**Kick-off: lighted toy quadcopter with guarded rotors**

We are making a small radio-controlled quadcopter for a brand that sells online to families with children of 8 and up. Its present toys come back with broken rotors, or damaged in the post. Plan for 100,000 a year.

What it must do:
- Hold its height, start when tossed by hand, and react to a hand or wall in front, behind, left and right.
- Hover for 0.12 hours, about 7 minutes, on one 3.7 V lithium cell, drawing about 11 W.
- Lift at least 1.4 times its own weight on a fresh cell.
- Weigh 65 g ready to fly.
- Fit a carton compartment 220 x 220 x 50 mm, fully assembled.
- Bump into walls sideways without a rotor touching them.
- Survive a 1.5 m fall onto a hard floor, and a 30 N push from a hard finger on the power control.
- Glow visibly from every side.

Owners must be able to replace a damaged propeller at home without tools, and see which one goes where. They also buy spare cells, so the cell comes out for charging. It must fit our existing USB charging lead, which has a two-pole BT2.0 connector. Our existing 2.4 GHz remote is kept too.

Toy safety rules apply: EN 71-1, EN IEC 62115 and ASTM F963. The cell may be reached only with a tool, and the fastener must stay with its cover. A blocked rotor must lose power within half a second. Use is indoors, or outdoors on dry, calm days.

The maker is a general toy factory with its own toolroom, moulding, blow moulding, press work, printing, die cutting and assembly lines. Its regular suppliers cover electronics, motors, batteries, turned and formed metal, springs, textiles and packaging.

**Design reasoning**

**What hovering asks of each rotor**

I size the drive for 75 g with leads, or 0.74 N, because the 65 g asked for may not hold. Ribs and arms under the rotors should cost about 9% of the thrust. Each rotor then gives 0.74 / 4 / 0.91 = 0.20 N in hover.

The compartment allows 220 mm. I make the rim 200 mm square, which leaves 10 mm of padding on each side for the post. Rotors stand 96 mm apart on a square. With propellers 79 mm across, the tips pass the rim's wall by 2.3 mm at the closest point.

**Large slow propellers or small fast ones**

Small propellers straight on the motors would save the gears. But ideal hover power rises as the diameter falls: at 55 mm it is 79/55, or 44% higher. Even after saving the gears' losses, the aircraft would draw about 14 W, well over the 11 W allowed.

A 79 mm propeller needs about 1.8 mN m at 8,800 rpm. A 7 x 20 mm coreless motor gives 0.57 mN m at 1 A and 0.88 at 1.5 A, so it can't turn that propeller directly. One spur stage of 9 and 37 teeth, 4.1 to 1, settles it. At nine tenths efficiency it gives 0.57 x 4.11 x 0.9 = 2.1 mN m continuously and 3.2 at the 1.5 A limit. Hover takes about 0.87 A per motor.

On a fresh cell I expect 11,000 rpm and 0.32 N per propeller. Less the 9%, four give 1.16 N, or 1.58 times the weight.

**A bumper, not a closed cage**

A grille over the rotors would keep fingers out. Forty bars, 200 mm long and 1.2 mm square, weigh 10 g in polypropylene. That alone brings the lift ratio just under 1.4, before the bars' own drag, and it blocks propeller changes. So I ring the rotors and leave them open above. Blunt tips, light blades and a stall cut-off soften a blow, but keep no finger out.

**A 0.7 mm polypropylene frame**

The blue mouldings come to about 34 g. ABS would add about 5 g at the same walls. Walls of 1.0 mm would add up to 14 g and take the lift ratio to about 1.3. So the frame is polypropylene at 0.7 mm, which also bends in a crash.

Hub, four spokes, four arms, eight thin ribs, pod collars and the rim's wall and roof are one injection moulding, the upper frame. Closed tubes would be stiffer but need long side cores. Ridged channels open underneath come straight out of the mould, and the leads press into slotted webs inside them.

**Gear centres held in one piece**

With module 0.3, the centres are 0.3 x (9 + 37) / 2 = 6.9 mm, and small errors matter. If the motor sat in the frame and the bearing in another piece, their joint would set the mesh. Instead one moulded pod carries both. Four ribs hold the can, and the two on the hub's side press it against a rest up the side of the bearing tube. The motor's sleeve runs on down to the ground as a foot.

The shaft is stainless steel, 1.46 mm, in two oil-filled bronze bushes of 1.5 mm bore. Its head under the lower bush takes the thrust. The acetal wheel is pressed down to a shoulder, which leaves 0.2 mm of end play. The pinion is PA6. Peak tooth load is 0.88 mN m / 1.35 mm = 0.65 N, small for a 1.8 mm face.

**Propellers that come off by hand**

A screw in each propeller needs a tool and adds mass. A push fit does without: three lands in the bore grip a plain 1.2 mm shaft end. I estimate 20 N on and off, to be tested also after months on the shaft, as polypropylene creeps. The same friction at 0.6 mm radius carries 12 mN m, against 3.2 at peak. Clockwise blades carry a dot underneath, and two dots on the belly point to their rotors.

**Light inside the rim**

A lamp strip outside the rim would take every knock. It is taped to the inner wall, behind a translucent band. A moulded band of 0.7 mm would weigh 3.0 g; frosted polypropylene strip of 0.3 mm weighs 694 x 6.9 x 0.3 mm³ x 0.0009 = 1.3 g. It comes in four quarters, set warm to the rim's curve, and stands in grooves in roof and floor. The rim floor closes it with 28 pegs and four corner screws.

**Cell, door and power button**

In hover the motors run at about 80% duty and take 4 x 0.87 x 0.8 = 2.8 A from the cell. Light and electronics add 0.24 A, and with a little for losses I count on 3.1 A, or 11.5 W. Over 0.12 h that is 0.37 Ah, so a 450 mAh cell keeps about a sixth in hand. At full power 6.2 A is 14C, and the cell is rated 25C.

It lies low under the hub in a box that is part of the lower frame. The door slides in on a tongue and is held by an M1.6 screw in a brass insert. A neck narrower than the thread keeps the screw in the door.

A 30 N finger must not bend the circuit board. The button therefore lands after 1.1 mm on two eyes, round the board's screws. The switch has made contact at 0.8 mm.

**Seeing walls, and the wiring**

Infrared emitters sit at the spokes' ends and dip 10 degrees. Receivers out there would need three more leads in each spoke, so they hang from the board and look out through notches under the spokes. The 31 mm antenna is a quarter wave at 2.4 GHz and lies in the right spoke. Motor leads run in the arms to 2 A plugs. The supply lead has 25 mm of slack, so the battery connector can be pulled out and parted.

**Building it on its back**

1. Press bushes, motor and pinion into each pod. Screw the pods to the upturned upper frame.
2. Pass the shafts through and press on the wheels.
3. Drop in the button and the pressure sensor's foam pad, then screw the tested board over them.
4. Fit emitters and light strip, plug in the leads, and press them into their clips.
5. Stand the band in its groove and press on the rim floor.
6. Screw on the lower frame. Its rear screws stand further out than the front pair, so it fits one way only.
7. Add cell and door, then push on the propellers.

For service, the cell needs one screw and a propeller none. A pod comes off with two screws, once its propeller and wheel are off and its leads are freed by opening the lower frame.

**Check against the brief**

The mass and the power wait for the brand's answer.

- Size: met, 200 x 200 x 43 mm in 220 x 220 x 50.
- Post: 7 mm is left in height for padding; a drop in the carton is to be tested.
- Mass: missed. Frame mouldings 28.5, small mouldings 5.2, motors 14, rotors 5.5, board 4.5, cell 12, lights and screws 4.3: 74 g without leads, against 65. Thinner walls wouldn't fill, so I ask the brand: may it weigh 75 g with leads?
- Lift: 1.58 against 1.4 by calculation; to be tested.
- Hover time: 0.12 h takes 0.37 of the cell's 0.45 Ah by calculation; to be tested.
- Power: 11.5 W by calculation, half a watt over the 11 W; to be tested. The aircraft must get lighter, or the brand allow it.
- Wall contact: to be tested. Blade and rim are 2.3 mm apart at rest, and a hard hit flexes the rim; by how much must be worked out.
- Fall of 1.5 m: to be tested. About 9 N on each foot should bring the battery box, 5.3 mm up, to the floor, at an estimated 23 MPa in the arms. Sharp corners at the arms' roots could see twice that, and polypropylene yields at about 30. So each arm swells into the hub in a curve of about 2 mm radius, nearly three times the wall, and only a blunt corner of some 20 degrees is left. For that I allow a fifth more, 28 MPa. Yet the feet take only 4 x 9 x 5.3 / 2 = 95 mJ of the fall's 1.1 J. The box must take most of the rest, and upside down the propellers' hubs land first, 2 mm above the rim: both blows must be worked out before release. The swellings weigh under 0.1 g together.
- Finger push: at most 15 N reaches each eye from the middle of the button, and about 22 N reaches one eye from the pad's edge; to be tested.
- Glow: eight lamps face each side, with a 3 mm break in the strip at the front; brightness is to be tested.
- Propeller change: no tools, marked by dots; the force is to be tested.
- Charging lead and remote: the cell has a two-pole BT2.0 plug, but the lead's gender and polarity must be checked; the radio link is to be tested.
- Tool access and captive screw: the door opens only by its screw, so tool access is met. The 1.6 mm thread stops at a 1.3 mm neck; whether that holds against a pull, and the door stays shut in a fall, is to be tested.
- Blocked rotor: set to cut out after 0.1 s; to be tested.
- Height hold, toss start and sensing: to be tested.
- Toy standards: to be tested. The rotors, open from above, are the point to watch, since they can hit a finger or an eye. Before release a test laboratory must accept the blades at full speed, and the pack and instructions must warn against flying near the face.
- Dry use: the vents and bearings are unsealed, which suits it.
- Volume: 100,000 a year means 400,000 pods and as many propellers; mould cavities and line time are still to be worked out.

design.py (build123d, millimetres) builds the pieces and their assembly, and ends with product, the parts list, where each made piece names the folder of its shop programs. Its other words: bodies: what moves as one, the first standing still; joins: how the copies of a body hold; joints: a tree, each at 0 in the pose drawn; holds_by: the pair that keeps a setting, or hand, or load; stops: copies that meet at the end of a range; couples: gears, screws, belts and cables; followers: pushed along until they touch; cables: drawn only; order: each copy with the way it comes from, and how far; show: about six seconds of the product at work; yearly: how many are made in a year; spec: the ratings, loads, sizes and flows of such a product; drives: what moves each axis; balances: it walks, flies, swims or balances. Part 1 of 2:

FILE: design.py
"""Vortex sensing drone: a toy quadcopter with four geared rotors inside a lighted bumper rim."""
from functools import cache
from math import acos, asin, atan2, copysign, cos, degrees, hypot, pi, radians, sin, sqrt, tan

from build123d import *


# ---- Mouldings
WALL = 0.7  # the least that PP fills, for the sake of the flying mass
DRAFT, RIB_DRAFT = 1, 0.6
GAP = 0.1  # the moulder's tolerance
PLAY = 2 * GAP  # between pieces that must pass each other
SPLIT = 24.2  # underside of the upper frame, against which the tub and the pods are screwed

# ---- Screws, thread-forming
SCREW_D, SCREW_L, BOARD_SCREW_L, RIM_SCREW_L, HEAD_D, HEAD_H = 1.4, 5, 4, 8, 2.7, 1.15
PILOT_D, CLEAR_D, COUNTERBORE_D, BOSS_D = 1.1, 1.55, 3.1, 3.0
ARM_SCREWS_AT = (30.5, 30.5, 32, 32)  # the rear pair stands further out, so that the tub goes on one way only
EAR_R, EAR_ROOT, SEAT_Z, SPIGOT_L = 2.4, (26, 4), 22.8, 0.6  # the tub's ears, into which the arms' bosses are sunk

# ---- Rim. Its sections are (distance from the centre at the middle of a side, height)
WIDTH, SIDE_R, CORNER_R = 200, 400, 30
RIM_FOOT, RIM_CREST, RIM_EDGE = (92.6, 30), (93.2, 41), (WIDTH / 2, 39.2)
RING_IN, RING_OUT = (93.5, 30.1), (99, 31.4)  # underside of the rim's floor
BAND_AT, BAND_T, BAND_GAP = 98, 0.3, 0.6  # the diffuser's inner face, its thickness, and the seam between its quarters; its face is flat
BEAD_W, BEAD_H, BEAD_FLARE = 0.6, 0.8, 0.2  # either side of the diffuser's grooves in roof and floor
RIM_BOSS_AT, RIM_BOSS_Z, RIM_SEAT_Z = 95.5, 35.3, 30.2
PEG_AT, PEGS_ALONG, PEG_BOSS_D, PEG_BOSS_Z = 95, (0, 18, 36, 60), 2.5, 36.6  # posts that show through the band and tie floor to roof
PEG_L, PEG_POINT, PEG_WEB = 2.4, 0.6, (-0.9, 1)
STRIP_Z, STRIP_T, STRIP_H, STRIP_GAP = 31.1, 0.2, 4, 3
LAMPS_ALONG, LAMP = (9, 27, 48, 67), (1.1, 3.2, 1.6)

# ---- Hub and battery box
HUB_ROWS = [(SPLIT, 23.9), (27.5, 23.7), (31.2, 23.2), (35, 22), (38.7, 20.2)]  # height, half width
HUB_TOP = HUB_ROWS[-1][0]
HUB_FLAT, HUB_ROUND = 9.5, 1.2  # half of each side's straight; the blend round the top
TUB_FLOOR, TUB_ROUND, TUB_DRAFT = 10.3, 3, 2
BOX_W, BOX_L, BOX_R, BOX_TOP, BOX_FLOOR, BOX_ROUND = 31.2, 54, 4.5, 30.5, 5.3, 3
BAY_W, BAY_TOP, BAY_R, RAIL_BEVEL = 20.8, 17.9, 2.5, 0.5
BAY_BACK, BAY_L, LEDGE = 22.3, 38.5, 0.8  # back wall, length from there to the bulkhead, and the ledges under which the door slides
DOOR_Z, DOOR_T, DOOR_END_T = 7, 0.7, 0.8
DOOR_RIBS_AT, DOOR_RIB_H, DOOR_RIB_RAMP = (3, 10.4), 1.4, 4  # under the door, sunk between the rails
DOOR_SCREW, DOOR_SCREW_D, DOOR_SCREW_L, DOOR_THREAD_L, DOOR_WAIST_D, DOOR_HEAD = (7.8, -23.2), 1.6, 6, 2.2, 1.1, (3.2, 1.3)
DOOR_NECK_D = 1.3  # the screw forms its thread through this, and is then captive
INSERT_D, INSERT_L, INSERT_BOSS_D = 2.6, 3, 4.6
DECK_T, DECK_WINDOW, DECK_BAR, SIDE_SILL = 0.8, (8, 13), 4, 12  # the bay's roof, and the windows in it and in the bay's sides
NOSE_WINDOW, NOSE_WINDOW_AT, BULKHEAD_END = (7.4, 5.6), (-6.4, -20.2), 6  # for the supply lead, and where the battery's own lead passes
TONGUE_W, TONGUE_L, LEAD_IN = 7, 3.3, 0.4
LIP_AT = BAY_BACK + WALL + LEAD_IN  # edge of the floor on which the tongue lies
VENT, VENT_X, VENT_PITCH = (3.6, 1.4), 17.6, 3.4  # the pressure sensor breathes here
DOT_D, DOT_H, DOT_AT, BELLY_DOT = 1.5, 0.3, (12, -2), (18, 9.5)  # dots under the clockwise propellers, and on the belly toward their rotors
BUTTON_W, BUTTON_R, BUTTON_TOP, BUTTON_T = 13.4, 4.2, 39.4, 0.8
BUTTON_PAD_W, BUTTON_PAD_H = 9.4, 0.5
GUIDE_Z, BUTTON_TRAVEL, BUTTON_STEM_D, EYE_D = 36.2, 1.1, 3.4, 3.5
BUTTON_FLOAT = 0.3  # over the flange, so that no stack of tolerances holds the switch down
FLANGE_TOP = GUIDE_Z - BUTTON_FLOAT

# ---- Spokes, arms and ribs: channels, open underneath. Rows are (distance along, half width)
SPOKE_ROWS = [(19, 5.75), (56, 4.4), (93, 4.05)]
SPOKE_UNDER, SPOKE_RIDGE, SPOKE_ROOF, SPOKE_END = 24.8, 33.6, 1.6, 92.9
CAP_AT, CAP_TOP, KEEL = 89, 27.5, 23.6  # a cap with a bevelled keel closes each spoke's end
ARM_HALF = 2.75
ARM_ROWS = [(22, 9), (27, 5.65), (32, 4.05), (37, 3.25), (42, 2.9), (47, ARM_HALF), (52, ARM_HALF + 0.1), (57, 3.9)]
ARM_RIDGE, ARM_ROOF = 31.3, 1.5
ARM_ROOT_ROWS = [(24.5, 7.95, 36.3, 6.2), (26, 6.95, 34, 3.9), (27, 5.95, 32.1, 2.1), (28, 5.2, 31.35, 1.5), (29, 4.5, 31.15, 1.5)]  # where arms run into the hub: distance along, half width, ridge, roof
RIB_SPLAY, RIB_HALF, RIB_ROOF = 60, 2.5, 1.4
RIB_ROWS = [(6, 24.4, 31.3), (47, 29.9, 36.1)]  # from the rotor's axis: distance, underside, ridge
BLEND_ROWS = [(-1.5, -0.1), (-0.5, 0.2), (0.4, 0.9)]  # where spokes and ribs run into the rim: distance from its wall, and how much they swell
CLIP_Z, CLIP_TOP, SPOKE_CLIP_AT, ARM_CLIP_AT, ARM_SLOT_Y = 26.8, 29.3, 56, 42, 2.7  # slotted webs that pinch the leads

# ---- Pods, laid out about the rotor's axis with +x pointing outward
SPACING = 96
ROTOR_AT = SPACING / sqrt(2)
MODULE, PINION_TEETH, GEAR_TEETH, SHIFT, BACKLASH = 0.3, 9, 37, 0.4, 0.08
CENTRES = MODULE * (PINION_TEETH + GEAR_TEETH) / 2
POD_R, POD_SMALL_R = 8.1, 6.1
POD_SHOULDER, POD_TOP, POD_BEVEL, POD_LIP = 33.4, 35, 1.2, 1.9
BOWL_FLOOR, BOWL_ROUND = 21.8, 1.6
SLEEVE_ROWS = [(0, 5.3), (15, 5.6), (23.6, 6)]  # height, radius
FOOT_ROUND = 4
DUCT_END, DUCT_FLOOR = -16.2, 16.3
SLOT_W, SLOT_Z = 1.8, 5.5
POD_SCREW_AT, POD_BOSS_TOP = 5, 30
POD_SCREWS = [Rot(0, 0, way * 90) * Pos(POD_SCREW_AT, 0) for way in (-1, 1)]  # one on each flank, against a knock on the foot
TOE_R, TOE_W, TOE_ANGLE = 2.7, 1.5, 115  # two toes over each motor
TUBE_R, TUBE_Z, TUBE_TOP = 2.4, 18.5, 30

# ---- Drive
MOTOR_D, MOTOR_L, MOTOR_Z, MOTOR_SHAFT_D, MOTOR_SHAFT_L = 7, 20, 9, 1, 5
GRIP_TOP, MOTOR_REST_TOP = 21.5, 27.5
GRIP_OFFSET = 0.07  # the ribs' bore lies toward the gear, since the sleeve gives on its slotted side
PRESS, MOTOR_PRESS, KNURL_PRESS = 0.1, 0.1, 0.05  # on the diameter: bushes and pegs; the motor's ribs; the shaft before it is knurled
PINION_BORE = (0.91, 6, 0.14, 0.42)  # bore, and the flutes' number, radius and distance: a plain shaft crushes the lands between them, and leaves the hub whole
BUSH_BORE, BUSH_D, BUSH_L, BUSH_PLAY, END_PLAY = 1.5, 3, 2.5, 0.04, 0.2
SHAFT_D, SHAFT_TOP, SHAFT_HEAD_D, SHAFT_HEAD_H = BUSH_BORE - BUSH_PLAY, 37.3, 2.4, 0.6
SHAFT_END_D = 1.2  # the knurl under the gear rises to 1.3 and still passes the bushes
LOWER_BUSH_Z, UPPER_BUSH_Z = 21.5, 27.7
GEAR_Z, GEAR_HUB_D, GEAR_HUB_L, GEAR_FACE = UPPER_BUSH_Z + BUSH_L + END_PLAY / 2, 3.5, 3.2, 1.8
GEAR_RIM_R, GEAR_WINDOW_D = 4.2, 1.6
PINION_Z, PINION_FACE = 30.4, 3.6

# ---- Propellers
PROP_Z, PROP_WAIST, PROP_TOP = GEAR_Z + GEAR_HUB_L, 40, 43
PROP_HUB_D, PROP_FOOT_D, PROP_RECESS_D = 5.8, 5, 3.8
PROP_RELIEF_D = 2.6  # it seats on the rim of the gear's hub, clear of both gates' scars
PROP_BORE = (1.13, 3, 0.42, 0.4)  # three lands 0.24 wide: it is pushed on and pulled off with about 20 N
PROP_R, LEAD_Y, TIP_ROUND = 39.5, 2.4, 2.6
BLADE_ROOT, BLADE_NECK, BLADE_CORNER, BLADE_TIP_Y = (2, -1.4), (6.5, -4), (10.8, -8.8), -4.1
BLADE_ROWS = [(0.5, 42.3, 13, 7.5), (14, 41.7, 10.7, 5.1), (27.5, 41.1, 8.5, 3), (41, 40.5, 6.3, 1.3)]  # radius, height of the leading edge, chord, fall
BLADE_EDGE, BLADE_T, CAMBER = 0.5, 0.78, 0.5
PROP_ANGLES = (32, 1, 32, 1)  # front left, front right, rear right, rear left

# ---- Electrics. The board hangs in the hub, chips and switch on top, sockets underneath.
BOARD_W, BOARD_L, BOARD_R, BOARD_T, BOARD_Z = 32, 38, 5, 0.8, 30.5
BOARD_SCREWS, BOARD_HOLE_D = [(-10.3, 0), (10.3, 0)], 1.6
BOARD_RESTS, REST_D = [(x * 8.6, y * 16.9) for x in (-1, 1) for y in (-1, 1)], 1.8
DOWEL_AT, DOWEL_D = (9.5, 6), 2  # guides the board in, one way round only
BATTERY, BATTERY_R = (20, 37, 9), 3  # size 902035, with 2 more for its protection circuit
BATTERY_Y = BAY_BACK - BAY_L / 2
BATTERY_PAD, SENSOR_PAD, SENSOR_AT, FENCE_Z = (12, 24, 1.5), (5, 5, 7), (-11.9, 6), 35.5
EMITTER_AT, EMITTER_Z, EMITTER_DIP = 86.4, 27.5, 10  # back of the flange; the beam dips clear of the rim, into the receiver's view
EMITTER_D, EMITTER_FLANGE_D, EMITTER_FLANGE_H, EMITTER_L = 3, 3.8, 1, 5.2
LEG_T, LEG_L, LEG_PITCH = 0.5, 3, 2.54
RECEIVERS_AT = (14.4, 17.4, 14.4, 17.4)  # their holes in the board: right, rear, left, front
RECEIVER_Z, RECEIVER_REACH, RECEIVER_LEG_T = 21, 3.7, 0.4
SWITCH_W, SWITCH_H, PLUNGER_D, PLUNGER_H, SWITCH_TRAVEL = 6, 3.5, 3.5, 5, 1.3
POWER_SOCKET, POWER_PADS = (-6, -20.1), (-2.6, -13.2)
POWER_SOCKET_SIZE, POWER_PITCH, POWER_MATED = (6, 4, 5.5), 2, 11  # BT2.0
MOTOR_SOCKET_SIZE, MOTOR_PITCH, MOTOR_MATED = (5.9, 4.5, 6), 2, 8  # JST PH
LEAD_SOCKET_SIZE, LEAD_PITCH, LEAD_MATED = (4.25, 3.2, 4.2), 1.25, 5.7  # Molex PicoBlade
MOTOR_SOCKET, EMITTER_SOCKETS_AT, EMITTER_SOCKET_Y = (11.8, 14), (13.6, 16.6, 13.6, 16.6), 5
PLUG_GRIP = 0.04
ANTENNA_PAD, ANTENNA_L, ANTENNA_DROP, ANTENNA_KNEE = (14.4, -4.2), 31, 2.2, 21
LEAD_D, SIGNAL_D, POWER_LEAD_D = 0.6, 0.45, 1.2  # AWG 28, 32 and 22, thin-walled

QUARTERS = (0, 90, 180, 270)
DIAGONALS = (225, 315, 45, 135)  # front left, front right, rear right, rear left
LEAN = tan(radians(DRAFT))
SIDE_CENTRE = WIDTH / 2 - SIDE_R
CORNER_CENTRE = (SIDE_CENTRE + sqrt(2 * (SIDE_R - CORNER_R) ** 2 - SIDE_CENTRE**2)) / 2
SIDE_ANGLE = degrees(atan2(CORNER_CENTRE, CORNER_CENTRE - SIDE_CENTRE))
PODS = [Rot(0, 0, a) * Pos(ROTOR_AT, 0, 0) for a in DIAGONALS]
UP = (Align.CENTER, Align.CENTER, Align.MIN)


# ---- Shapes that several pieces share. With inset = 0 a body is the skin, with inset = WALL the room inside it.
def between(a, b, x):
    """The height at x of the line through a and b."""
    return a[1] + (b[1] - a[1]) * (x - a[0]) / (b[0] - a[0])


def polygon(points):
    return Face(Wire.make_polygon(points))


def post(d, root, tip, draft=RIB_DRAFT):
    """A drafted boss or core pin, d across at its tip."""
    length, base = abs(tip - root), Plane((0, 0, root), z_dir=(0, 0, tip - root))
    return Solid.make_cone(d / 2 + length * tan(radians(draft)), d / 2, length, base) if draft else Solid.make_cylinder(d / 2, length, base)


def pilot(mouth, floor):
    """The cored hole for a screw or peg, with its lead-in."""
    way = 1 if floor > mouth else -1
    narrowed = 2 * (abs(floor - mouth) - SCREW_D) * tan(radians(RIB_DRAFT))
    return post(PILOT_D - narrowed, mouth - way, floor).fuse(post(PILOT_D - 0.2, mouth - way * 0.1, mouth + way * 0.5, 30))


def fin(x0, x1, thick, root, tip, draft=RIB_DRAFT):
    """A drafted rib along x, as thick as given at its tip."""
    more = abs(tip - root) * tan(radians(draft))
    levels = [Wire.make_polygon([(x0 - m, -thick / 2 - m, z), (x1 + m, -thick / 2 - m, z), (x1 + m, thick / 2 + m, z), (x0 - m, thick / 2 + m, z)]) for z, m in ((root, more), (tip, 0))]
    return Solid.make_loft(levels, ruled=True)


def round_the_rim(section):
    """A section swept along the four bowed sides and the four corners."""
    with BuildPart() as ring:
        for quarter in QUARTERS:
            for centre, start, angle, shift in (((SIDE_CENTRE, 0), -SIDE_ANGLE, 2 * SIDE_ANGLE, -SIDE_CENTRE), ((CORNER_CENTRE, CORNER_CENTRE), SIDE_ANGLE, 90 - 2 * SIDE_ANGLE, CORNER_R - WIDTH / 2)):
                place = Rot(0, 0, quarter) * Pos(*centre) * Rot(0, 0, start)
                revolve(place * Rot(90, 0, 0) * Pos(shift, 0) * section, Axis(place.position, (0, 0, 1)), angle)
    return ring.part


def on_sides(at, *along):
    """Places on all four sides of the rim, either side of the middle, with +x pointing outward."""
    turns = [way * degrees(asin(s / (at - SIDE_CENTRE))) for s in along for way in ((-1, 1) if s else (1,))]
    return [Rot(0, 0, q) * Pos(SIDE_CENTRE, 0) * Rot(0, 0, t) * Pos(at - SIDE_CENTRE, 0) for q in QUARTERS for t in turns]


def on_corners(at):
    return [Rot(0, 0, a) * Pos(CORNER_CENTRE * sqrt(2) + CORNER_R + at - WIDTH / 2, 0) for a in DIAGONALS]


def roof_under(at):
    return between(RIM_CREST, RIM_EDGE, at) - WALL


def ring_top(at):
    return between(RING_IN, RING_OUT, at) + WALL


def rim_ridge(inset):
    """Where the rim's wall meets its roof."""
    at = RIM_CREST[0] + inset * 0.95
    return at, between(RIM_CREST, RIM_EDGE, at) - inset


def wall_at(z):
    """The outer face of the rim's wall, on which the light strip is stuck."""
    return between((RIM_FOOT[1], RIM_FOOT[0] + WALL), rim_ridge(WALL)[::-1], z)


def groove(level, way):
    """The two beads that hold an edge of the diffuser, flared at the mouth, from the inside outward"""
    inner, outer, tip = BAND_AT - GAP, BAND_AT + BAND_T + GAP, level(BAND_AT + BAND_T / 2) + way * BEAD_H
    first, last = inner - BEAD_W, outer + BEAD_W
    return [(first, level(first)), (first + GAP / 4, tip), (inner - BEAD_FLARE, tip), (inner, level(inner)), (outer, level(outer)), (outer + BEAD_FLARE, tip), (last - GAP / 4, tip), (last, level(last))]


@cache
def outside_rim(inset):
    """All that lies under the rim's roof and outside its wall."""
    low, far = KEEL - 10, WIDTH / 2 + 40
    foot = (RIM_FOOT[0] + inset, RIM_FOOT[1])
    edge = RIM_EDGE[1] - inset
    return round_the_rim(polygon([(foot[0] - 0.3, low), (far, low), (far, edge), (RIM_EDGE[0], edge), rim_ridge(inset), foot]))


def gable(half, under, ridge, roof, inset=0):
    """The ridged section of a spoke, arm or rib, half as wide as given at its eaves."""
    slope = roof / half
    top = ridge - inset * hypot(1, slope)
    eave, low = top - half * slope, under - inset
    foot = half + (eave - low) * LEAN
    return [(foot, low), (half, eave), (0, top), (-half, eave), (-foot, low)]


def beam(rows, inset, under, ridge, roof):
    """A spoke or arm along x."""
    with BuildPart() as bar:
        for k, (x, half) in enumerate(rows):
            a, b = rows[max(k - 1, 0)], rows[min(k + 1, len(rows) - 1)]
            eaves = half - (ridge - roof - under) * LEAN
            inside = eaves - inset * hypot(1, (b[1] - a[1]) / (b[0] - a[0]))
            with BuildSketch(Plane.YZ.offset(x)):
                Polygon(*gable(inside, under, ridge, roof * inside / eaves, inset), align=None)
        loft()
    return bar.part


@cache
def spoke(inset):
    return beam([*SPOKE_ROWS[:-1], (SPOKE_ROWS[-1][0] + inset, SPOKE_ROWS[-1][1])], inset, SPOKE_UNDER, SPOKE_RIDGE, SPOKE_ROOF)


@cache
def arm(inset):
    return beam(ARM_ROWS, inset, SPLIT, ARM_RIDGE, ARM_ROOF)


@cache
def arm_root():
    """The swelling with which an arm runs into the hub, so that no sharp corner starts a crack in a fall."""
    with BuildPart() as swelling:
        loft([polygon([(x, y, z) for y, z in gable(half, SPLIT, ridge, roof)]) for x, half, ridge, roof in ARM_ROOT_ROWS])
    return swelling.part


@cache
def rib(inset):
    """A thin rib that climbs from a pod to the rim."""
    with BuildPart() as bar:
        for x, under, ridge in RIB_ROWS:
            with BuildSketch(Plane.YZ.offset(x)):
                Polygon(*gable(RIB_HALF - inset, under, ridge, RIB_ROOF * (1 - inset / RIB_HALF), inset), align=None)
        loft()
    return bar.part


RIBS = [pod * Rot(0, 0, way * RIB_SPLAY) for pod in PODS for way in (-1, 1)]


def blend(at, skew, half, under, ridge, roof):
    """The swelling with which a spoke or rib along x meets the rim's wall, which crosses it at x = at + skew * y."""
    with BuildPart() as swelling:
        loft([polygon([(at + along + skew * y, y, z) for y, z in gable(half + more, under, ridge + more, roof)]) for along, more in BLEND_ROWS])
    return swelling.part


def rib_blend(way):
    """For the rib that leaves its pod to this side."""
    heading = radians(RIB_SPLAY - 45)
    x, y, r = SPACING / 2 - SIDE_CENTRE, SPACING / 2, RIM_FOOT[0] + PLAY - SIDE_CENTRE
    ahead = x * cos(heading) - y * sin(heading)
    at = sqrt(ahead**2 + r**2 - x**2 - y**2) - ahead
    slant = heading + asin((y - at * sin(heading)) / r)
    (x0, low0, z0), (x1, low1, z1) = RIB_ROWS
    start = at + BLEND_ROWS[0][0]
    return blend(at, way * tan(slant), RIB_HALF, between((x0, low0), (x1, low1), start), between((x0, z0), (x1, z1), start), RIB_ROOF)


@cache
def rim_blends():
    at_spoke = blend(RIM_FOOT[0] + GAP, 0, SPOKE_ROWS[-1][1] - (SPOKE_RIDGE - SPOKE_ROOF - SPOKE_UNDER) * LEAN, SPOKE_UNDER, SPOKE_RIDGE, SPOKE_ROOF)
    return [*placed(SPOKES, at_spoke), *placed(RIBS[0::2], rib_blend(-1)), *placed(RIBS[1::2], rib_blend(1))]


def egg(inset, z):
    """A pod's outline round gear and motor."""
    big, small = POD_R - inset, POD_SMALL_R - inset
    c = (small - big) / CENTRES
    s = sqrt(1 - c * c)
    with BuildSketch(Plane.XY.offset(z)) as outline:
        with BuildLine():
            nose = ThreePointArc((big * c, -big * s), (big, 0), (big * c, big * s))
            tail = ThreePointArc((small * c - CENTRES, small * s), (-small - CENTRES, 0), (small * c - CENTRES, -small * s))
            Line(nose @ 1, tail @ 0)
            Line(tail @ 1, nose @ 0)
        make_face()
    return outline.sketch


@cache
def collar(inset):
    """The upper half of a pod."""
    with BuildPart() as body:
        low, shoulder = SPLIT - inset, POD_SHOULDER - inset * 0.4
        extrude(egg(inset - inset * LEAN, low), shoulder - low, taper=DRAFT)
        extrude(body.faces().sort_by(Axis.Z)[-1], POD_TOP - inset - shoulder, taper=degrees(atan2(POD_BEVEL, POD_TOP - POD_SHOULDER)))
    return body.part


@cache
def pod_mouth():
    """The opening on top, through which the gear drops in."""
    with BuildPart() as mouth:
        extrude(egg(POD_LIP, POD_TOP + 1), POD_BOSS_TOP - POD_TOP - 1, taper=DRAFT)
    return mouth.part


@cache
def hub(inset):
    """The crowned hub with the ledges over both ends of the battery box."""
    with BuildPart() as body:
        for k, (z, half) in enumerate(HUB_ROWS):
            a, b = HUB_ROWS[max(k - 1, 0)], HUB_ROWS[min(k + 1, len(HUB_ROWS) - 1)]
            slope = (a[1] - b[1]) / (b[0] - a[0])
            drop = inset * k / (len(HUB_ROWS) - 1)
            half += drop * slope - inset * hypot(1, slope)
            with BuildSketch(Plane.XY.offset(z - drop)):
                RectangleRounded(2 * half, 2 * half, half - HUB_FLAT)
        loft()
        fillet(body.edges().group_by(Axis.Z)[-1], HUB_ROUND - inset)
        with BuildPart() as ledge:
            with BuildSketch(Plane.XY.offset(SPLIT)):
                RectangleRounded(BOX_W - 2 * inset, BOX_L - 2 * inset, BOX_R - inset)
            extrude(amount=BOX_TOP - inset - SPLIT, taper=DRAFT)
            fillet(ledge.edges().group_by(Axis.Z)[-1], 1.1 - inset)
    return body.part


@cache
def tub(inset):
    """The hub's lower half with the battery box."""
    half = HUB_ROWS[0][1]
    with BuildPart() as body:
        for width, length, radius, floor, edge, draft in ((2 * half, 2 * half, half - HUB_FLAT, TUB_FLOOR, TUB_ROUND, TUB_DRAFT), (BOX_W, BOX_L, BOX_R, BOX_FLOOR, BOX_ROUND, DRAFT)):
            with BuildPart() as bowl:
                with BuildSketch(Plane.XY.offset(SPLIT)):
                    RectangleRounded(width - 2 * inset, length - 2 * inset, radius - inset)
                extrude(amount=floor + inset - SPLIT, taper=draft)
                fillet(bowl.edges().group_by(Axis.Z)[0], edge - inset)
    return body.part


def bay_section(grow, low):
    """The bay seen from the front; it is wider under the door's ledges."""
    half, top, ledge = BAY_W / 2 + grow, BAY_TOP + grow, DOOR_TOP + max(grow, 0)
    wall = half + (top - ledge) * LEAN
    side = [(half, top), (wall, ledge), (wall + LEDGE, ledge)]
    if low < BOX_FLOOR:
        knee = BOX_FLOOR + RAIL_BEVEL + grow / 2
        rail = wall + LEDGE + (ledge - knee) * LEAN
        side += [(rail, knee), (rail + knee - low, low)]
    else:
        side += [(wall + LEDGE, low)]
    with BuildSketch() as outline:
        Polygon(*reversed(side), *[(-x, z) for x, z in side], align=None)
        fillet(outline.vertices().group_by(Axis.Y)[-1], BAY_R + grow)
    return outline.sketch


@cache
def bay(grow):
    """The tunnel for the battery, open below and in front, and the shallow channel between the rails behind it."""
    with BuildPart() as tunnel:
        extrude(Plane.XZ.offset(-BOX_L) * bay_section(grow, BOX_FLOOR - 1), 2 * BOX_L)
        add(Pos(0, BAY_BACK + grow) * Rot(0, 0, 90) * fin(0, BOX_L, BOX_L, BAY_TOP + 2, DOOR_Z - WALL + grow, DRAFT), mode=Mode.SUBTRACT)
    return tunnel.part


SPOKES, ARMS = [Rot(0, 0, q) for q in QUARTERS], [Rot(0, 0, a) for a in DIAGONALS]
FRAME_SCREWS = [along * Pos(at, 0) for along, at in zip(ARMS, ARM_SCREWS_AT)]
RIM_SCREWS, PEGS = on_corners(RIM_BOSS_AT), on_sides(PEG_AT, *PEGS_ALONG)
WALLS_AT = (HUB_ROWS[0][1], BOX_L / 2) * 2  # where each spoke leaves the hub
HUB_CORNER = HUB_FLAT * sqrt(2) + HUB_ROWS[0][1] - HUB_FLAT
DOOR_TOP, DOOR_SEAT, BOARD_TOP = DOOR_Z + DOOR_T, DOOR_Z + DOOR_HEAD[1] + GAP, BOARD_Z + BOARD_T
INSERT_Z = DOOR_SEAT + DOOR_T + DOOR_THREAD_L + GAP  # undone, the door's screw draws its thread back clear of the boss
EMITTER = Pos(EMITTER_AT, 0, EMITTER_Z) * Rot(0, 90 + EMITTER_DIP, 0)


def placed(places, shape):
    return [place * shape for place in places]


def emitter_z(x):
    return EMITTER_Z - (x - EMITTER_AT) * tan(radians(EMITTER_DIP))


def u_slot(x0, x1, z, width, way):
    """A slot through a wall across x, round about the height z, and open upward (way = 1) or downward."""
    with BuildPart() as slot:
        with BuildSketch(Plane.YZ.offset(x0)):
            with Locations((0, z + way * 3)):
                SlotCenterToCenter(6, width, rotation=90)
        extrude(amount=x1 - x0)
    return slot.part


def clip(at, body, half, low, lead_d, aside=0):
    """A web across a channel, with a flared slot that pinches a pair of leads well above the seam"""
    with BuildPart() as web:
        add(Pos(at, 0) * Rot(0, 0, 90) * fin(-half, half, WALL, SPOKE_RIDGE, low))
        add(Pos(0, 0, -GAP) * body(WALL / 2), mode=Mode.INTERSECT)
        pinch = lead_d - GAP / 2
        side = [(pinch + 0.6, low - GAP), (pinch + 0.02, low + 1), (pinch - 0.02, CLIP_TOP)]
        with BuildSketch(Plane.YZ.offset(at)):
            with Locations((aside, 0)):
                Polygon(*side, *[(-y, z) for y, z in reversed(side)], align=None)
        extrude(amount=WALL, both=True, mode=Mode.SUBTRACT)
    return web.part


def emitter_holder():
    """A fork whose jaws grip the emitter in front of its flange, between stops over its legs and its nose"""
    fork_at, stop_at, half = EMITTER_AT + EMITTER_FLANGE_H + 0.85, EMITTER_AT - 0.55, EMITTER_D / 2 + WALL
    nose_at = fork_at + WALL + 1.2
    with BuildPart() as holder:
        for at, low in ((fork_at, emitter_z(fork_at) - EMITTER_D / 2), (stop_at, emitter_z(stop_at - WALL / 2) + LEG_T / 2), (nose_at, emitter_z(nose_at - WALL / 2) + EMITTER_D / 2 + GAP / 2)):
            add(Pos(at, 0) * Rot(0, 0, 90) * fin(-half, half, WALL, SPOKE_RIDGE, low))
        add(spoke(WALL / 2), mode=Mode.INTERSECT)
        add(u_slot(fork_at - WALL, fork_at + WALL, emitter_z(fork_at - WALL / 2) + GAP / 2, EMITTER_D - GAP, -1), mode=Mode.SUBTRACT)
        with BuildSketch(Plane.YZ.offset(fork_at)):
            with Locations((0, emitter_z(fork_at) - EMITTER_D / 2)):
                Trapezoid(EMITTER_D + 0.9, 1.2, 60)
        extrude(amount=WALL, both=True, mode=Mode.SUBTRACT)
    return holder.part


def rim_boss(at, d, mouth):
    """It hangs from the rim's roof, joined to the wall, and ends above the light strip"""
    with BuildPart() as boss:
        add([post(d, RIM_CREST[1], mouth), fin(RIM_FOOT[0] - at, 0, d - 0.8, RIM_CREST[1], mouth)])
        with BuildSketch(Plane.XZ):
            with Locations((-at, 0)):
                Polygon((RIM_FOOT[0] + WALL / 2, RIM_FOOT[1]), (RIM_EDGE[0], RIM_FOOT[1]), (RIM_EDGE[0], RIM_EDGE[1] - WALL / 2), rim_ridge(WALL / 2), align=None)
        extrude(amount=d, both=True, mode=Mode.INTERSECT)
        add(pilot(mouth, roof_under(at + PILOT_D / 2) - GAP), mode=Mode.SUBTRACT)
    return boss.part


def cap_rooms():
    """Two steps at each spoke's end, for its cap and the cap's cheeks."""
    steps = [fin(start, RING_IN[0], 3 * SPOKE_ROWS[-1][1], KEEL - 1, top, DRAFT) for start, top in ((CAP_AT - PLAY, CAP_TOP), (SPOKE_END - WALL - PLAY, RIM_FOOT[1]))]
    return placed(SPOKES, steps[0].fuse(steps[1]))


@cache
def make_upper_frame():
    with BuildPart() as rib_rooms:
        add(placed(RIBS, rib(WALL)))
        add(placed(PODS, post(2 * POD_R + GAP, POD_TOP, SPLIT - 2)), mode=Mode.SUBTRACT)
        add(round_the_rim(polygon([(RIM_FOOT[0] - GAP / 2, SPLIT), (WIDTH / 2, SPLIT), RIM_EDGE, (RIM_FOOT[0] - 2 * GAP, RIM_EDGE[1])])), mode=Mode.SUBTRACT)
    # bosses for each pod's screws, below the gear, and the toes that keep its motor down
    with BuildPart() as pod_boss:
        with Locations(POD_SCREWS):
            add([post(BOSS_D, POD_TOP, SPLIT), fin(0, POD_R - POD_SCREW_AT, BOSS_D / 2, POD_TOP, SPLIT)])
        with Locations([Location((-CENTRES, 0, 0), way * TOE_ANGLE) for way in (-1, 1)]):
            add(fin(TOE_R, POD_R, TOE_W, POD_TOP, MOTOR_Z + MOTOR_L + PLAY))
        add(collar(WALL / 2), mode=Mode.INTERSECT)
        add(placed(POD_SCREWS, pilot(SPLIT, POD_BOSS_TOP - WALL)), mode=Mode.SUBTRACT)
    # bosses for the tub's screws, each tied to the web at its arm's root
    arm_bosses = []
    for along, at in zip(ARMS, ARM_SCREWS_AT):
        with BuildPart() as boss:
            add([Pos(at, 0) * post(BOSS_D, ARM_RIDGE, SPLIT - SPIGOT_L), fin(HUB_CORNER - WALL / 2, at, WALL, ARM_RIDGE, SPLIT + GAP)])
            add(Pos(0, 0, -WALL / 2) * arm(0) + Solid.make_box(WIDTH, 2 * BOSS_D, CLIP_Z, Plane((0, -BOSS_D, 0))), mode=Mode.INTERSECT)
            add(Pos(at, 0) * pilot(SPLIT - SPIGOT_L, SEAT_Z + SCREW_L + 2), mode=Mode.SUBTRACT)
        arm_bosses.append(along * boss.part)
    # in the hub: posts for the board's screws, rests behind its sockets, its dowel, a fence for the sensor's pad, and the button's guide
    roof, opening = HUB_TOP - WALL / 2, BUTTON_W + 2 * PLAY
    with BuildPart() as fittings:
        with Locations(BOARD_SCREWS):
            add(post(BOSS_D, roof, BOARD_TOP))
            add(pilot(BOARD_TOP, BOARD_TOP + BOARD_SCREW_L + 2), mode=Mode.SUBTRACT)
        with Locations(BOARD_RESTS):
            add(post(REST_D, roof, BOARD_TOP))
        with Locations(DOWEL_AT):
            add([post(DOWEL_D + 0.8, roof, BOARD_TOP), post(DOWEL_D - 2 * GAP, BOARD_TOP + 1, SPLIT - SPIGOT_L)])
        with Locations(SENSOR_AT):
            with PolarLocations(SENSOR_PAD[0] / 2 + GAP + WALL / 2, 4):
                add(Rot(0, 0, 90) * fin(-1, 1, WALL, roof, FENCE_Z))
        with BuildSketch(Plane.XY.offset(roof)):
            RectangleRounded(opening + 2 * WALL + GAP, opening + 2 * WALL + GAP, BUTTON_R + PLAY + WALL)
        extrude(amount=GUIDE_Z - roof, taper=DRAFT)
    with BuildPart() as frame:
        # hollow ribs, blended like the spokes into the wall of the rim, and the swellings at the arms' roots
        add([*placed(RIBS, rib(0)), *rim_blends(), *placed(ARMS, arm_root())])
        add([rib_rooms.part, outside_rim(WALL / 2)], mode=Mode.SUBTRACT)
        # rim: an inner wall under a roof that falls outward, with the diffuser's groove
        add(round_the_rim(polygon([RIM_FOOT, (RIM_FOOT[0] + WALL, RIM_FOOT[1]), rim_ridge(WALL), *groove(roof_under, -1), (RIM_EDGE[0], RIM_EDGE[1] - WALL), RIM_EDGE, RIM_CREST])))
        # hub, spokes, arms and pod collars, hollowed from below
        for inset, mode in ((0, Mode.ADD), (WALL, Mode.SUBTRACT)):
            add([hub(inset), *placed(SPOKES, spoke(inset)), *placed(ARMS, arm(inset)), *placed(PODS, collar(inset))], mode=mode)
        add(cap_rooms(), mode=Mode.SUBTRACT)
        # webs across the roots of spokes and arms, clips further out, and the emitters' holders
        add([*[along * clip(at - WALL / 2, spoke, 6, SPOKE_UNDER - PLAY, SIGNAL_D) for along, at in zip(SPOKES, WALLS_AT)], *placed(ARMS, clip(HUB_CORNER - WALL / 2, arm, 6, SPLIT + GAP, LEAD_D, ARM_SLOT_Y)),
             *placed(SPOKES, clip(SPOKE_CLIP_AT, spoke, 1.7, CLIP_Z, SIGNAL_D)), *placed(ARMS, clip(ARM_CLIP_AT, arm, 3, CLIP_Z - 1, LEAD_D)), *placed(SPOKES, emitter_holder())])
        add([*placed(PODS, pod_boss.part), *arm_bosses, fittings.part, *placed(RIM_SCREWS, rim_boss(RIM_BOSS_AT, BOSS_D, RIM_BOSS_Z)), *placed(PEGS, rim_boss(PEG_AT, PEG_BOSS_D, PEG_BOSS_Z))])
        # openings over the gears and for the button
        add(placed(PODS, pod_mouth()), mode=Mode.SUBTRACT)
        with BuildSketch(Plane.XY.offset(GUIDE_Z)):
            RectangleRounded(opening, opening, BUTTON_R + PLAY)
        extrude(amount=HUB_TOP - GUIDE_Z, mode=Mode.SUBTRACT)
    return frame.part


def cap_end(z):
    """The outer face of a cap's end wall at a height."""
    return SPOKE_END + (z - CAP_TOP) * LEAN


def cap(inset):
    """The keeled trough under a spoke's end."""
    half = SPOKE_ROWS[-1][1] - inset
    side = [(half / 2, KEEL + inset), (half - GAP, SPOKE_UNDER + inset * 0.65), (half - GAP / 4, CAP_TOP + inset)]
    with BuildPart() as trough:
        with BuildSketch(Plane.YZ.offset(CAP_AT - inset)):
            Polygon(*side, *[(-y, z) for y, z in reversed(side)], align=None)
        extrude(amount=RING_IN[0] - CAP_AT)
        split(bisect_by=Plane((cap_end(CAP_TOP) - inset * 1.1, 0, CAP_TOP), z_dir=(-1, 0, LEAN)))
    return trough.part


@cache
def make_rim_floor():
    # cap, hung from the floor by two cheeks either side of the emitter's window
    with BuildPart() as spoke_end:
        add(cap(0))
        add(cap(WALL), mode=Mode.SUBTRACT)
        add(fin(CAP_AT, CAP_AT + WALL, EMITTER_D / 2, KEEL + WALL / 2, emitter_z(CAP_AT + WALL) - EMITTER_D / 2 - GAP, 0))  # holds the emitter up in its fork
        back, reach, knee = SPOKE_END - WALL * 1.1, RING_IN[0] + 2, RIM_FOOT[1] - 1.1
        with BuildSketch(Plane.XZ):
            Polygon((back, CAP_TOP), (SPOKE_END, CAP_TOP), (cap_end(knee), knee), (reach, ring_top(reach) - WALL / 2), (RING_IN[0], ring_top(RING_IN[0]) - WALL / 2), (RING_IN[0], RIM_FOOT[1]), (back + GAP, RIM_FOOT[1]), align=None)
        extrude(amount=SPOKE_ROWS[-1][1] - GAP / 4, both=True)
        add(u_slot(back - GAP, reach + 1, emitter_z(back), EMITTER_D + 2 * PLAY, 1), mode=Mode.SUBTRACT)
    # a pointed peg, on a web whose shoulders stop against its boss
    with BuildPart() as peg:
        foot, point = ring_top(PEG_AT) - WALL / 2, PEG_BOSS_Z + PEG_L
        add([post(PILOT_D + PRESS - 0.03, foot, point - PEG_POINT), fin(*PEG_WEB, WALL, foot, PEG_BOSS_Z)])
        with Locations((0, 0, point - PEG_POINT)):
            Cone((PILOT_D + PRESS - 0.03) / 2, PEG_POINT / 2, PEG_POINT, align=UP)
    with BuildPart() as floor:
        add(round_the_rim(polygon([RING_IN, RING_OUT, *reversed(groove(ring_top, 1)), (RING_IN[0], ring_top(RING_IN[0]))])))
        add([*placed(SPOKES, spoke_end.part), *placed(PEGS, peg.part)])
        # a pillar round each corner's screw
        add(placed(RIM_SCREWS, post(CLEAR_D + 2 * WALL - GAP, RIM_SEAT_Z, RIM_BOSS_Z)))
        add(placed(RIM_SCREWS, post(CLEAR_D, RIM_SEAT_Z - 1, RIM_BOSS_Z + 1, RIB_DRAFT)), mode=Mode.SUBTRACT)
    return floor.part


def counterbore(seat, floor):
    """The room for a screw's head and shank, from below."""
    return post(COUNTERBORE_D, floor - 1, seat, DRAFT).fuse(post(CLEAR_D, seat - 1, seat + 3, 0))


def tongue_slot():
    """The door's tongue passes under the bay's back wall and over the floor behind it, whose edge is bevelled."""
    edge, end, top = LIP_AT, BAY_BACK + TONGUE_L, DOOR_TOP + PLAY
    with BuildPart() as slot:
        with BuildSketch(Plane.YZ):
            Polygon((BAY_BACK - 1.2, DOOR_Z - 1), (edge, DOOR_Z - 1), (edge, DOOR_Z - LEAD_IN / 2), (edge + LEAD_IN, DOOR_Z), (end, DOOR_Z), (end, top), (BAY_BACK - 1.2, top), align=None)
        extrude(amount=TONGUE_W / 2 + PLAY, both=True)
    return slot.part


def receiver_windows():
    """A notch in the tub's wall under each spoke"""
    return [along * u_slot(at - 1.5, at + 0.5, RECEIVER_Z, EMITTER_D + 2 * PLAY, 1) for along, at in zip(SPOKES, WALLS_AT)]


def side_windows():
    window = fin(-BAY_R, 2 * WALL, DECK_WINDOW[1], BAY_TOP + 2 * WALL, SIDE_SILL, DRAFT)
    return [Pos(0, BATTERY_Y) * Rot(0, 0, turn) * Pos(BAY_W / 2, way * (DECK_WINDOW[1] + DECK_BAR) / 2) * window for turn in (0, 180) for way in (-1, 1)]


@cache
def make_lower_frame():
    deck = BAY_TOP + DECK_T
    with BuildPart() as room:
        add(tub(WALL))
        add(Pos(0, 0, DECK_T - WALL) * bay(WALL), mode=Mode.SUBTRACT)
    with BuildPart() as frame:
        # tub with battery box, and an ear under each arm
        add(tub(0))
        for along, at in zip(ARMS, ARM_SCREWS_AT):
            with BuildSketch(Plane.XY.offset(SEAT_Z).rotated(along.orientation)):
                with BuildLine():
                    Polyline((at, EAR_R), EAR_ROOT, (EAR_ROOT[0], -EAR_ROOT[1]), (at, -EAR_R))
                    ThreePointArc((at, -EAR_R), (at + EAR_R, 0), (at, EAR_R))
                make_face()
            extrude(amount=SPLIT - SEAT_Z, dir=(0, 0, 1))
        add([room.part, bay(0), *receiver_windows()], mode=Mode.SUBTRACT)
        with Locations(FRAME_SCREWS):
            add([post(BOSS_D + GAP, SPLIT + GAP, SPLIT - SPIGOT_L, 15), post(CLEAR_D, SEAT_Z - 1, SPLIT, 0)], mode=Mode.SUBTRACT)
        # windows lighten the bay's roof and sides, and a cross rib between them ties it to each side of the tub
        add(side_windows(), mode=Mode.SUBTRACT)
        for way in (-1, 1):
            add((Pos(way * HUB_ROWS[0][1], BATTERY_Y) * fin(-16, 16, WALL, BOX_FLOOR, BAY_TOP - BAY_R) & tub(WALL / 2)) - bay(WALL / 2))
            with BuildSketch(Plane.XY.offset(BAY_TOP)):
                with Locations((0, BATTERY_Y + way * (DECK_WINDOW[1] + DECK_BAR) / 2)):
                    RectangleRounded(*DECK_WINDOW, 2)
            extrude(amount=DECK_T, mode=Mode.SUBTRACT)
        # in the bay: a bulkhead between battery and plug, the boss for the door's insert, the slot for its tongue, a window for the supply lead
        add(Pos(0, BAY_BACK - BAY_L - WALL / 2) * fin(-BAY_W / 2 - WALL / 2, BULKHEAD_END, WALL, deck, DOOR_TOP + WALL) & bay(WALL / 2))
        with BuildPart(mode=Mode.PRIVATE) as boss:
            with BuildSketch(Plane.XZ):
                r = INSERT_BOSS_D / 2
                Polygon((0, INSERT_Z), (r - LEAD_IN, INSERT_Z), (r, INSERT_Z + LEAD_IN), (r + GAP, deck), (0, deck), align=None)
            revolve(axis=Axis.Z)
            add(fin(0, BAY_W - DOOR_SCREW[0], INSERT_BOSS_D / 2, deck, INSERT_Z + LEAD_IN))
            add([post(INSERT_D - PRESS, INSERT_Z - 1, BAY_TOP - 1), post(INSERT_D - 0.3, INSERT_Z - GAP, INSERT_Z + LEAD_IN, 30)], mode=Mode.SUBTRACT)
        add(Pos(*DOOR_SCREW) * boss.part & bay(WALL / 2))
        add(tongue_slot(), mode=Mode.SUBTRACT)
        with BuildSketch(Plane.XY.offset(BAY_TOP - BAY_R)):
            with Locations(NOSE_WINDOW_AT):
                RectangleRounded(*NOSE_WINDOW, 1)
        extrude(amount=BAY_R + 2 * WALL, mode=Mode.SUBTRACT)
        # vents, and the dots that point to the clockwise rotors
        with BuildSketch(Plane.XY.offset(TUB_FLOOR - 1)):
            with GridLocations(2 * VENT_X, VENT_PITCH, 2, 4):
                SlotOverall(*VENT)
        extrude(amount=3, mode=Mode.SUBTRACT)
        with Locations([(way * BELLY_DOT[0], way * BELLY_DOT[1]) for way in (-1, 1)]):
            add(post(DOT_D, TUB_FLOOR + WALL / 2, TUB_FLOOR - DOT_H, 10))
    return frame.part


@cache
def pod_body(inset):
    """Bowl, motor sleeve with its foot, and the duct for the leads."""
    with BuildPart() as body:
        with BuildPart() as bowl:
            extrude(egg(inset, SPLIT), BOWL_FLOOR + inset - SPLIT, taper=DRAFT)
            fillet(bowl.edges().group_by(Axis.Z)[0], BOWL_ROUND - inset)
        with BuildSketch(Plane.XZ.shift_origin((-CENTRES, 0, 0))) as profile:
            side = [(r - inset, max(z, inset)) for z, r in SLEEVE_ROWS]
            Polygon((0, inset), *side, (0, side[-1][1]), align=None)
            fillet(profile.vertices().group_by(Axis.Y)[0].sort_by(Axis.X)[-1], FOOT_ROUND - inset)
        revolve(axis=Axis((-CENTRES, 0, 0), (0, 0, 1)))
        more = (SPLIT - DUCT_FLOOR - inset) * LEAN
        add(fin(DUCT_END + inset + more, -CENTRES, 2 * (ARM_HALF - inset * 1.25 - more), SPLIT, DUCT_FLOOR + inset, DRAFT))
    return body.part


def lead_slot():
    return fin(-CENTRES - SLEEVE_ROWS[1][1] - GAP, -CENTRES, SLOT_W, SPLIT + 1, SLOT_Z)


@cache
def make_motor_pod():
    with BuildPart() as pod:
        add(pod_body(0))
        add([pod_body(WALL), lead_slot()], mode=Mode.SUBTRACT)
        # bearing tube, and its gusset under the bowl
        add([post(2 * TUBE_R, BOWL_FLOOR + WALL / 2, TUBE_TOP), post(2 * TUBE_R, BOWL_FLOOR + WALL / 2, TUBE_Z)])
        add(post(2 * TUBE_R, 2, TUBE_Z + 1, DRAFT) & pod_body(WALL / 2))
        with BuildPart(mode=Mode.PRIVATE) as gusset:
            with BuildSketch(Plane.XZ):
                top = BOWL_FLOOR + WALL / 2
                Polygon((0, TUBE_Z + GAP), (TUBE_R - GAP, TUBE_Z + GAP), (POD_R - BOWL_ROUND - PLAY, top), (0, top), align=None)
            extrude(amount=WALL, both=True)
            add(fin(0, POD_R, WALL, BOWL_FLOOR + WALL, TUBE_Z), mode=Mode.INTERSECT)
        add(gusset.part)
        # four ribs grip the motor, which stands on their steps
        with BuildPart(mode=Mode.PRIVATE) as grip:
            with Locations((-CENTRES, 0)):
                with PolarLocations(0, 4, 45):
                    add([fin(2.6, POD_R, WALL, 0, MOTOR_Z), fin(MOTOR_D / 2 - PLAY, POD_R, WALL, 0, GRIP_TOP)])
            add(pod_body(WALL / 2), mode=Mode.INTERSECT)
            with Locations((GRIP_OFFSET - CENTRES, 0, MOTOR_Z)):
                Cylinder((MOTOR_D - MOTOR_PRESS) / 2, MOTOR_L, align=UP, mode=Mode.SUBTRACT)
                with Locations((0, 0, GRIP_TOP - MOTOR_Z - 0.8)):
                    Cone((MOTOR_D - MOTOR_PRESS) / 2, MOTOR_D / 2 + 0.5, 1, align=UP, mode=Mode.SUBTRACT)
        add(grip.part)
        # they press it against a rest up the bearing tube, which sets the gears' centres
        with BuildPart(mode=Mode.PRIVATE) as rest:
            add(fin(MOTOR_D / 2 - GAP - CENTRES, WALL / 2 - TUBE_R, WALL, 0, MOTOR_REST_TOP))
            add(pod_body(WALL / 2) + post(2 * CENTRES, SPLIT - WALL, TUBE_TOP), mode=Mode.INTERSECT)
            with Locations((-CENTRES, 0, MOTOR_Z)):
                Cylinder(MOTOR_D / 2, MOTOR_L, align=UP, mode=Mode.SUBTRACT)
                with Locations((0, 0, MOTOR_REST_TOP - MOTOR_Z - 0.8)):
                    Cone(MOTOR_D / 2, MOTOR_D / 2 + 0.5, 1, align=UP, mode=Mode.SUBTRACT)
        add(rest.part)
        # a lug finds the collar
        add(fin(TUBE_R - WALL / 2, POD_R - WALL - PLAY, WALL, BOWL_FLOOR + WALL / 2, SPLIT + 1.5))
        # screw seats, tied to the bearing tube
        for place in POD_SCREWS:
            add([place * post(COUNTERBORE_D + 2 * WALL, BOWL_FLOOR, SPLIT) & pod_body(WALL / 2), place * fin(TUBE_R - WALL / 2 - POD_SCREW_AT, 0, BOSS_D, BOWL_FLOOR + WALL / 2, SPLIT)])
        add(placed(POD_SCREWS, counterbore(SPLIT - WALL, BOWL_FLOOR)), mode=Mode.SUBTRACT)
        # bores for the bushes, either side of a shoulder, with lead-ins
        seat = (BUSH_D - PRESS) / 2
        with BuildSketch(Plane.XZ):
            Polygon((0, 0), (seat + 0.45, 0), (seat + 0.22, LOWER_BUSH_Z - 0.3), (seat, LOWER_BUSH_Z), (seat, LOWER_BUSH_Z + BUSH_L), (seat - 0.26, LOWER_BUSH_Z + BUSH_L), (seat - 0.22, UPPER_BUSH_Z), (seat, UPPER_BUSH_Z), (seat, TUBE_TOP - 0.3), (seat + 0.2, TUBE_TOP), (0, TUBE_TOP), align=None)
        revolve(axis=Axis.Z, mode=Mode.SUBTRACT)
    return pod.part


def fluted(z, bore, flutes, flute_r, flute_at):
    with BuildSketch(Plane.XY.offset(z)) as hole:
        Circle(bore / 2)
        with PolarLocations(flute_at, flutes):
            Circle(flute_r)
    return hole.sketch


@cache
def blade_sheet(under=False):
    """The twisted, cambered sheet that a blade is cut from, or all that lies under its middle."""
    with BuildPart() as sheet:
        for x, lead, chord, fall in BLADE_ROWS:
            def skin(side):
                thick = lambda s: (BLADE_EDGE + 4 * s * (1 - s) * (BLADE_T - BLADE_EDGE)) * hypot(1, fall / chord)
                a, m, b = [Vector(LEAD_Y - s * chord, lead - fall * s * (1 - CAMBER + CAMBER * s) + side * thick(s) / 2) for s in (-0.1, 0.5, 1.1)]
                return a, m * 2 - (a + b) / 2, b
            top = skin(0 if under else 1)
            low = [Vector(p.X, PROP_Z - 3) for p in top] if under else skin(-1)
            with BuildSketch(Plane.YZ.offset(x)):
                with BuildLine():
                    Bezier(*top)
                    Line(top[2], low[2])
                    Bezier(*reversed(low))
                    Line(low[0], top[0])
                make_face()
        loft()
    return sheet.part


@cache
def make_propeller_a():
    """Turns anticlockwise, seen from above."""
    with BuildPart() as blade:
        with BuildSketch(Plane.XY.offset(PROP_Z)) as plan:
            with BuildLine():
                Polyline(BLADE_CORNER, (PROP_R, BLADE_TIP_Y), (PROP_R, LEAD_Y), (1, LEAD_Y), BLADE_ROOT)
                ThreePointArc(BLADE_ROOT, BLADE_NECK, BLADE_CORNER)
            make_face()
            fillet(plan.vertices().group_by(Axis.X)[-1], TIP_ROUND)
        extrude(amount=PROP_TOP - PROP_Z, dir=(0, 0, 1))
        add(blade_sheet(), mode=Mode.INTERSECT)
    with BuildPart() as propeller:
        with BuildSketch(Plane.XZ):
            Polygon((0, PROP_Z), (PROP_FOOT_D / 2, PROP_Z), (PROP_HUB_D / 2, PROP_WAIST), (PROP_HUB_D / 2, PROP_TOP), (0, PROP_TOP), align=None)
        revolve(axis=Axis.Z)
        with PolarLocations(0, 3):
            add(blade.part)
        # recess on top, and the fluted bore with its lead-in
        with BuildSketch(Plane.XZ):
            Polygon((0, SHAFT_TOP - PLAY), (PROP_RECESS_D / 2 - GAP, SHAFT_TOP - PLAY), (PROP_RECESS_D / 2, PROP_TOP), (0, PROP_TOP), align=None)
        revolve(axis=Axis.Z, mode=Mode.SUBTRACT)
        extrude(fluted(PROP_Z, *PROP_BORE), SHAFT_TOP - PROP_Z, mode=Mode.SUBTRACT)
        add([post(PROP_RELIEF_D, PROP_Z - 1, PROP_Z + PLAY), lead_in(SHAFT_END_D, PROP_Z + PLAY)], mode=Mode.SUBTRACT)
    return propeller.part


@cache
def make_propeller_b():
    """Turns clockwise, seen from above."""
    x, y = DOT_AT
    with BuildPart() as dot:
        add(Pos(x, y) * post(DOT_D, PROP_TOP, PROP_Z, DRAFT))
        add(blade_sheet(under=True), mode=Mode.INTERSECT)
        add(Pos(0, 0, -BLADE_T / 2 - DOT_H) * blade_sheet(under=True), mode=Mode.SUBTRACT)
    with BuildPart() as dotted:
        add(make_propeller_a())
        with PolarLocations(0, 3):
            add(dot.part)
    with BuildPart() as propeller:
        add(mirror(dotted.part, Plane.XZ, mode=Mode.PRIVATE))
    return propeller.part


BAND_Z, BAND_TOP = ring_top(BAND_AT + BAND_T), roof_under(BAND_AT + BAND_T) - GAP


@cache
def make_diffuser():
    """A quarter of the band, from the middle of one side to the middle of the next: frosted strip, set warm to the rim's curve."""
    with BuildPart() as band:
        add(round_the_rim(polygon([(BAND_AT, BAND_Z), (BAND_AT + BAND_T, BAND_Z), (BAND_AT + BAND_T, BAND_TOP), (BAND_AT, BAND_TOP)])))
        with Locations((BAND_GAP / 2, BAND_GAP / 2, 0)):
            Box(WIDTH, WIDTH, PROP_TOP, align=Align.MIN, mode=Mode.INTERSECT)
    return band.part

def front(z):
    """The battery box's front face at a height."""
    return -BOX_L / 2 + (SPLIT - z) * LEAN


@cache
def make_battery_door():
    """It is laid on the bay's ledges and slid back until its tongue is home."""
    end = BAY_BACK - PLAY
    with BuildPart() as door:
        with BuildSketch(Plane.YZ) as side:
            Polygon((front(DOOR_Z), DOOR_Z), (end, DOOR_Z), (end, DOOR_TOP), (front(DOOR_TOP) + DOOR_END_T, DOOR_TOP), (front(BAY_TOP) + DOOR_END_T, BAY_TOP), (front(BAY_TOP), BAY_TOP), align=None)
            fillet(side.vertices().group_by(Axis.Y)[0].sort_by(Axis.X)[0], 0.6)
        extrude(amount=BAY_W, both=True)
        extrude(Plane.XZ * bay_section(-PLAY, DOOR_Z), BOX_L, both=True, mode=Mode.INTERSECT)
        # tongue, bevelled underneath
        with BuildSketch(Plane.YZ):
            tip = end + TONGUE_L
            Polygon((end, DOOR_Z), (tip - 2 * LEAD_IN, DOOR_Z), (tip, DOOR_Z + LEAD_IN), (tip, DOOR_TOP), (end, DOOR_TOP), align=None)
        extrude(amount=TONGUE_W / 2, both=True)
        # ribs keep the battery from bowing the door off its tongue, under whose root the inner pair runs on
        with BuildPart(mode=Mode.PRIVATE) as ribs:
            start = front(DOOR_Z) + DOOR_END_T
            for at, stop in zip(DOOR_RIBS_AT, (LIP_AT - PLAY - GAP, end - GAP)):
                with Locations((-at, 0), (at, 0)):
                    add(Rot(0, 0, 90) * fin(start - LEAD_IN, stop, WALL, DOOR_Z + DOOR_T / 2, DOOR_Z - DOOR_RIB_H, DRAFT))
            split(bisect_by=Plane((0, start, DOOR_Z), z_dir=(0, DOOR_RIB_H, DOOR_RIB_RAMP)))
        add(ribs.part)
        # turret for the captive screw: a pocket for its head, a neck narrower than its thread, and room for the thread above
        head, thread, neck_top = DOOR_HEAD[0] / 2 + GAP, DOOR_SCREW_D / 2 + PLAY, DOOR_SEAT + DOOR_T
        with BuildPart(mode=Mode.PRIVATE) as turret:
            with BuildSketch(Plane.XZ):
                Polygon((0, DOOR_Z), (head + WALL, DOOR_Z), (head + WALL - 0.03, neck_top), (thread + WALL + GAP, neck_top), (thread + WALL, INSERT_Z - PLAY), (thread + WALL - PLAY, INSERT_Z), (0, INSERT_Z), align=None)
            revolve(axis=Axis.Z)
        with Locations(DOOR_SCREW):
            add(turret.part)
            add([post(2 * head, DOOR_Z - 1, DOOR_SEAT, DRAFT), post(DOOR_NECK_D, DOOR_Z, INSERT_Z, 0), post(2 * thread, INSERT_Z + 1, neck_top, DRAFT)], mode=Mode.SUBTRACT)
    return door.part


@cache
def make_power_button():
    flange = FLANGE_TOP - BUTTON_T
    plunger_top, stop = BOARD_TOP + PLUNGER_H, BOARD_TOP + BUTTON_TRAVEL
    with BuildPart() as button:
        # flange under the hub's guide
        with BuildSketch(Plane.XY.offset(flange)):
            RectangleRounded(BUTTON_W + 2 * BUTTON_T, BUTTON_W + 2 * BUTTON_T, BUTTON_R + BUTTON_T)
            SlotCenterToCenter(2 * BOARD_SCREWS[1][0], EYE_D + 2 * WALL + GAP)
        extrude(amount=BUTTON_T)
        # cap, hollowed from below, and its raised pad
        for inset, mode in ((0, Mode.ADD), (BUTTON_T, Mode.SUBTRACT)):
            for z in (flange, BUTTON_TOP - inset):
                less = inset + (z - flange) * LEAN
                with BuildSketch(Plane.XY.offset(z)):
                    RectangleRounded(BUTTON_W - 2 * less, BUTTON_W - 2 * less, BUTTON_R - less)
            loft(mode=mode)
            if not inset:
                fillet(button.edges().group_by(Axis.Z)[-1], 0.5)
        with BuildSketch(Plane.XY.offset(BUTTON_TOP)):
            RectangleRounded(BUTTON_PAD_W, BUTTON_PAD_W, BUTTON_R - 1.5)
        extrude(amount=BUTTON_PAD_H)
        fillet(button.edges().group_by(Axis.Z)[-1], 0.35)
        # hollow stem that stands on the switch's plunger
        add(post(BUTTON_STEM_D, BUTTON_TOP, plunger_top))
        add(post(BUTTON_STEM_D - 2 * WALL - GAP, plunger_top - 1, BUTTON_TOP + BUTTON_PAD_H - BUTTON_T), mode=Mode.SUBTRACT)
        # two eyes ride on the board's posts and stop over its screws' heads, so that a hard finger doesn't bend it
        with PolarLocations(0, 2):
            add([Pos(*BOARD_SCREWS[1]) * post(EYE_D + 2 * WALL, flange, stop), fin(BUTTON_W / 2 - BUTTON_T + GAP, BOARD_SCREWS[1][0] - EYE_D / 2, WALL, flange, stop + 1.2)])
        with Locations(BOARD_SCREWS):
            add([post(EYE_D, stop - 1, FLANGE_TOP + 1, 0), post(EYE_D - GAP, FLANGE_TOP + GAP, FLANGE_TOP - LEAD_IN, 30)], mode=Mode.SUBTRACT)
    return button.part


def teeth(count, shift, addendum):
    """Involute teeth of 20 degrees; one of them points along +x."""
    pressure = radians(20)
    pitch = MODULE * count / 2
    base, tip, root = pitch * cos(pressure), pitch + MODULE * (addendum + shift), pitch - MODULE * (1.35 - shift)
    involute = lambda a: tan(a) - a
    thick = MODULE * (pi / 2 + 2 * shift * tan(pressure)) - BACKLASH / 2
    half = lambda r: thick / (2 * pitch) + involute(pressure) - involute(acos(min(base / r, 1)))
    start = max(base, root)
    flank = (start, (2 * start + tip) / 3, tip)
    with BuildSketch() as outline:
        with BuildLine():
            for k in range(count):
                at = lambda r, side, n=k: (r * cos(2 * pi * n / count + side * half(r)), r * sin(2 * pi * n / count + side * half(r)))
                for side in (-1, 1):
                    ThreePointArc(*[at(r, side) for r in flank])
                    if root < start:
                        Line(at(root, side), at(start, side))
                Line(at(tip, -1), at(tip, 1))
                Line(at(root, 1), at(root, -1, k + 1))
        make_face()
    return outline.sketch


def lead_in(d, low):
    """The cone at the lower mouth of a bore."""
    return post(d - 0.1, low - 0.05, low + 0.3, 30)


@cache
def make_main_gear():
    rim_z = GEAR_Z + (GEAR_HUB_L - GEAR_FACE) / 2
    with BuildPart() as gear:
        extrude(Pos(0, 0, rim_z) * teeth(GEAR_TEETH, -SHIFT, 0.95), GEAR_FACE, dir=(0, 0, 1))
        # a web between rim and hub, lightened by five windows
        with Locations((0, 0, rim_z)):
            Cylinder(GEAR_RIM_R, GEAR_FACE - 1, align=UP, mode=Mode.SUBTRACT)
            with PolarLocations((GEAR_RIM_R + GEAR_HUB_D / 2) / 2, 5):
                Cylinder(GEAR_WINDOW_D / 2, GEAR_FACE, align=UP, mode=Mode.SUBTRACT)
        with Locations((0, 0, GEAR_Z)):
            Cylinder(GEAR_HUB_D / 2, GEAR_HUB_L, align=UP)
        # the shaft's point leads it on, and its square edge seats on the shaft's shoulder
        add(post(SHAFT_END_D - KNURL_PRESS, GEAR_Z - 1, PROP_Z + 1, 0), mode=Mode.SUBTRACT)
    return gear.part


@cache
def make_pinion():
    with BuildPart() as pinion:
        extrude(Pos(0, 0, PINION_Z) * teeth(PINION_TEETH, SHIFT, 0.85), PINION_FACE, dir=(0, 0, 1))
        # fluted bore
        extrude(fluted(PINION_Z, *PINION_BORE), PINION_FACE, mode=Mode.SUBTRACT)
        add(lead_in(MOTOR_SHAFT_D - 0.02, PINION_Z), mode=Mode.SUBTRACT)
    return pinion.part


SHAFT_Z = LOWER_BUSH_Z - END_PLAY / 2
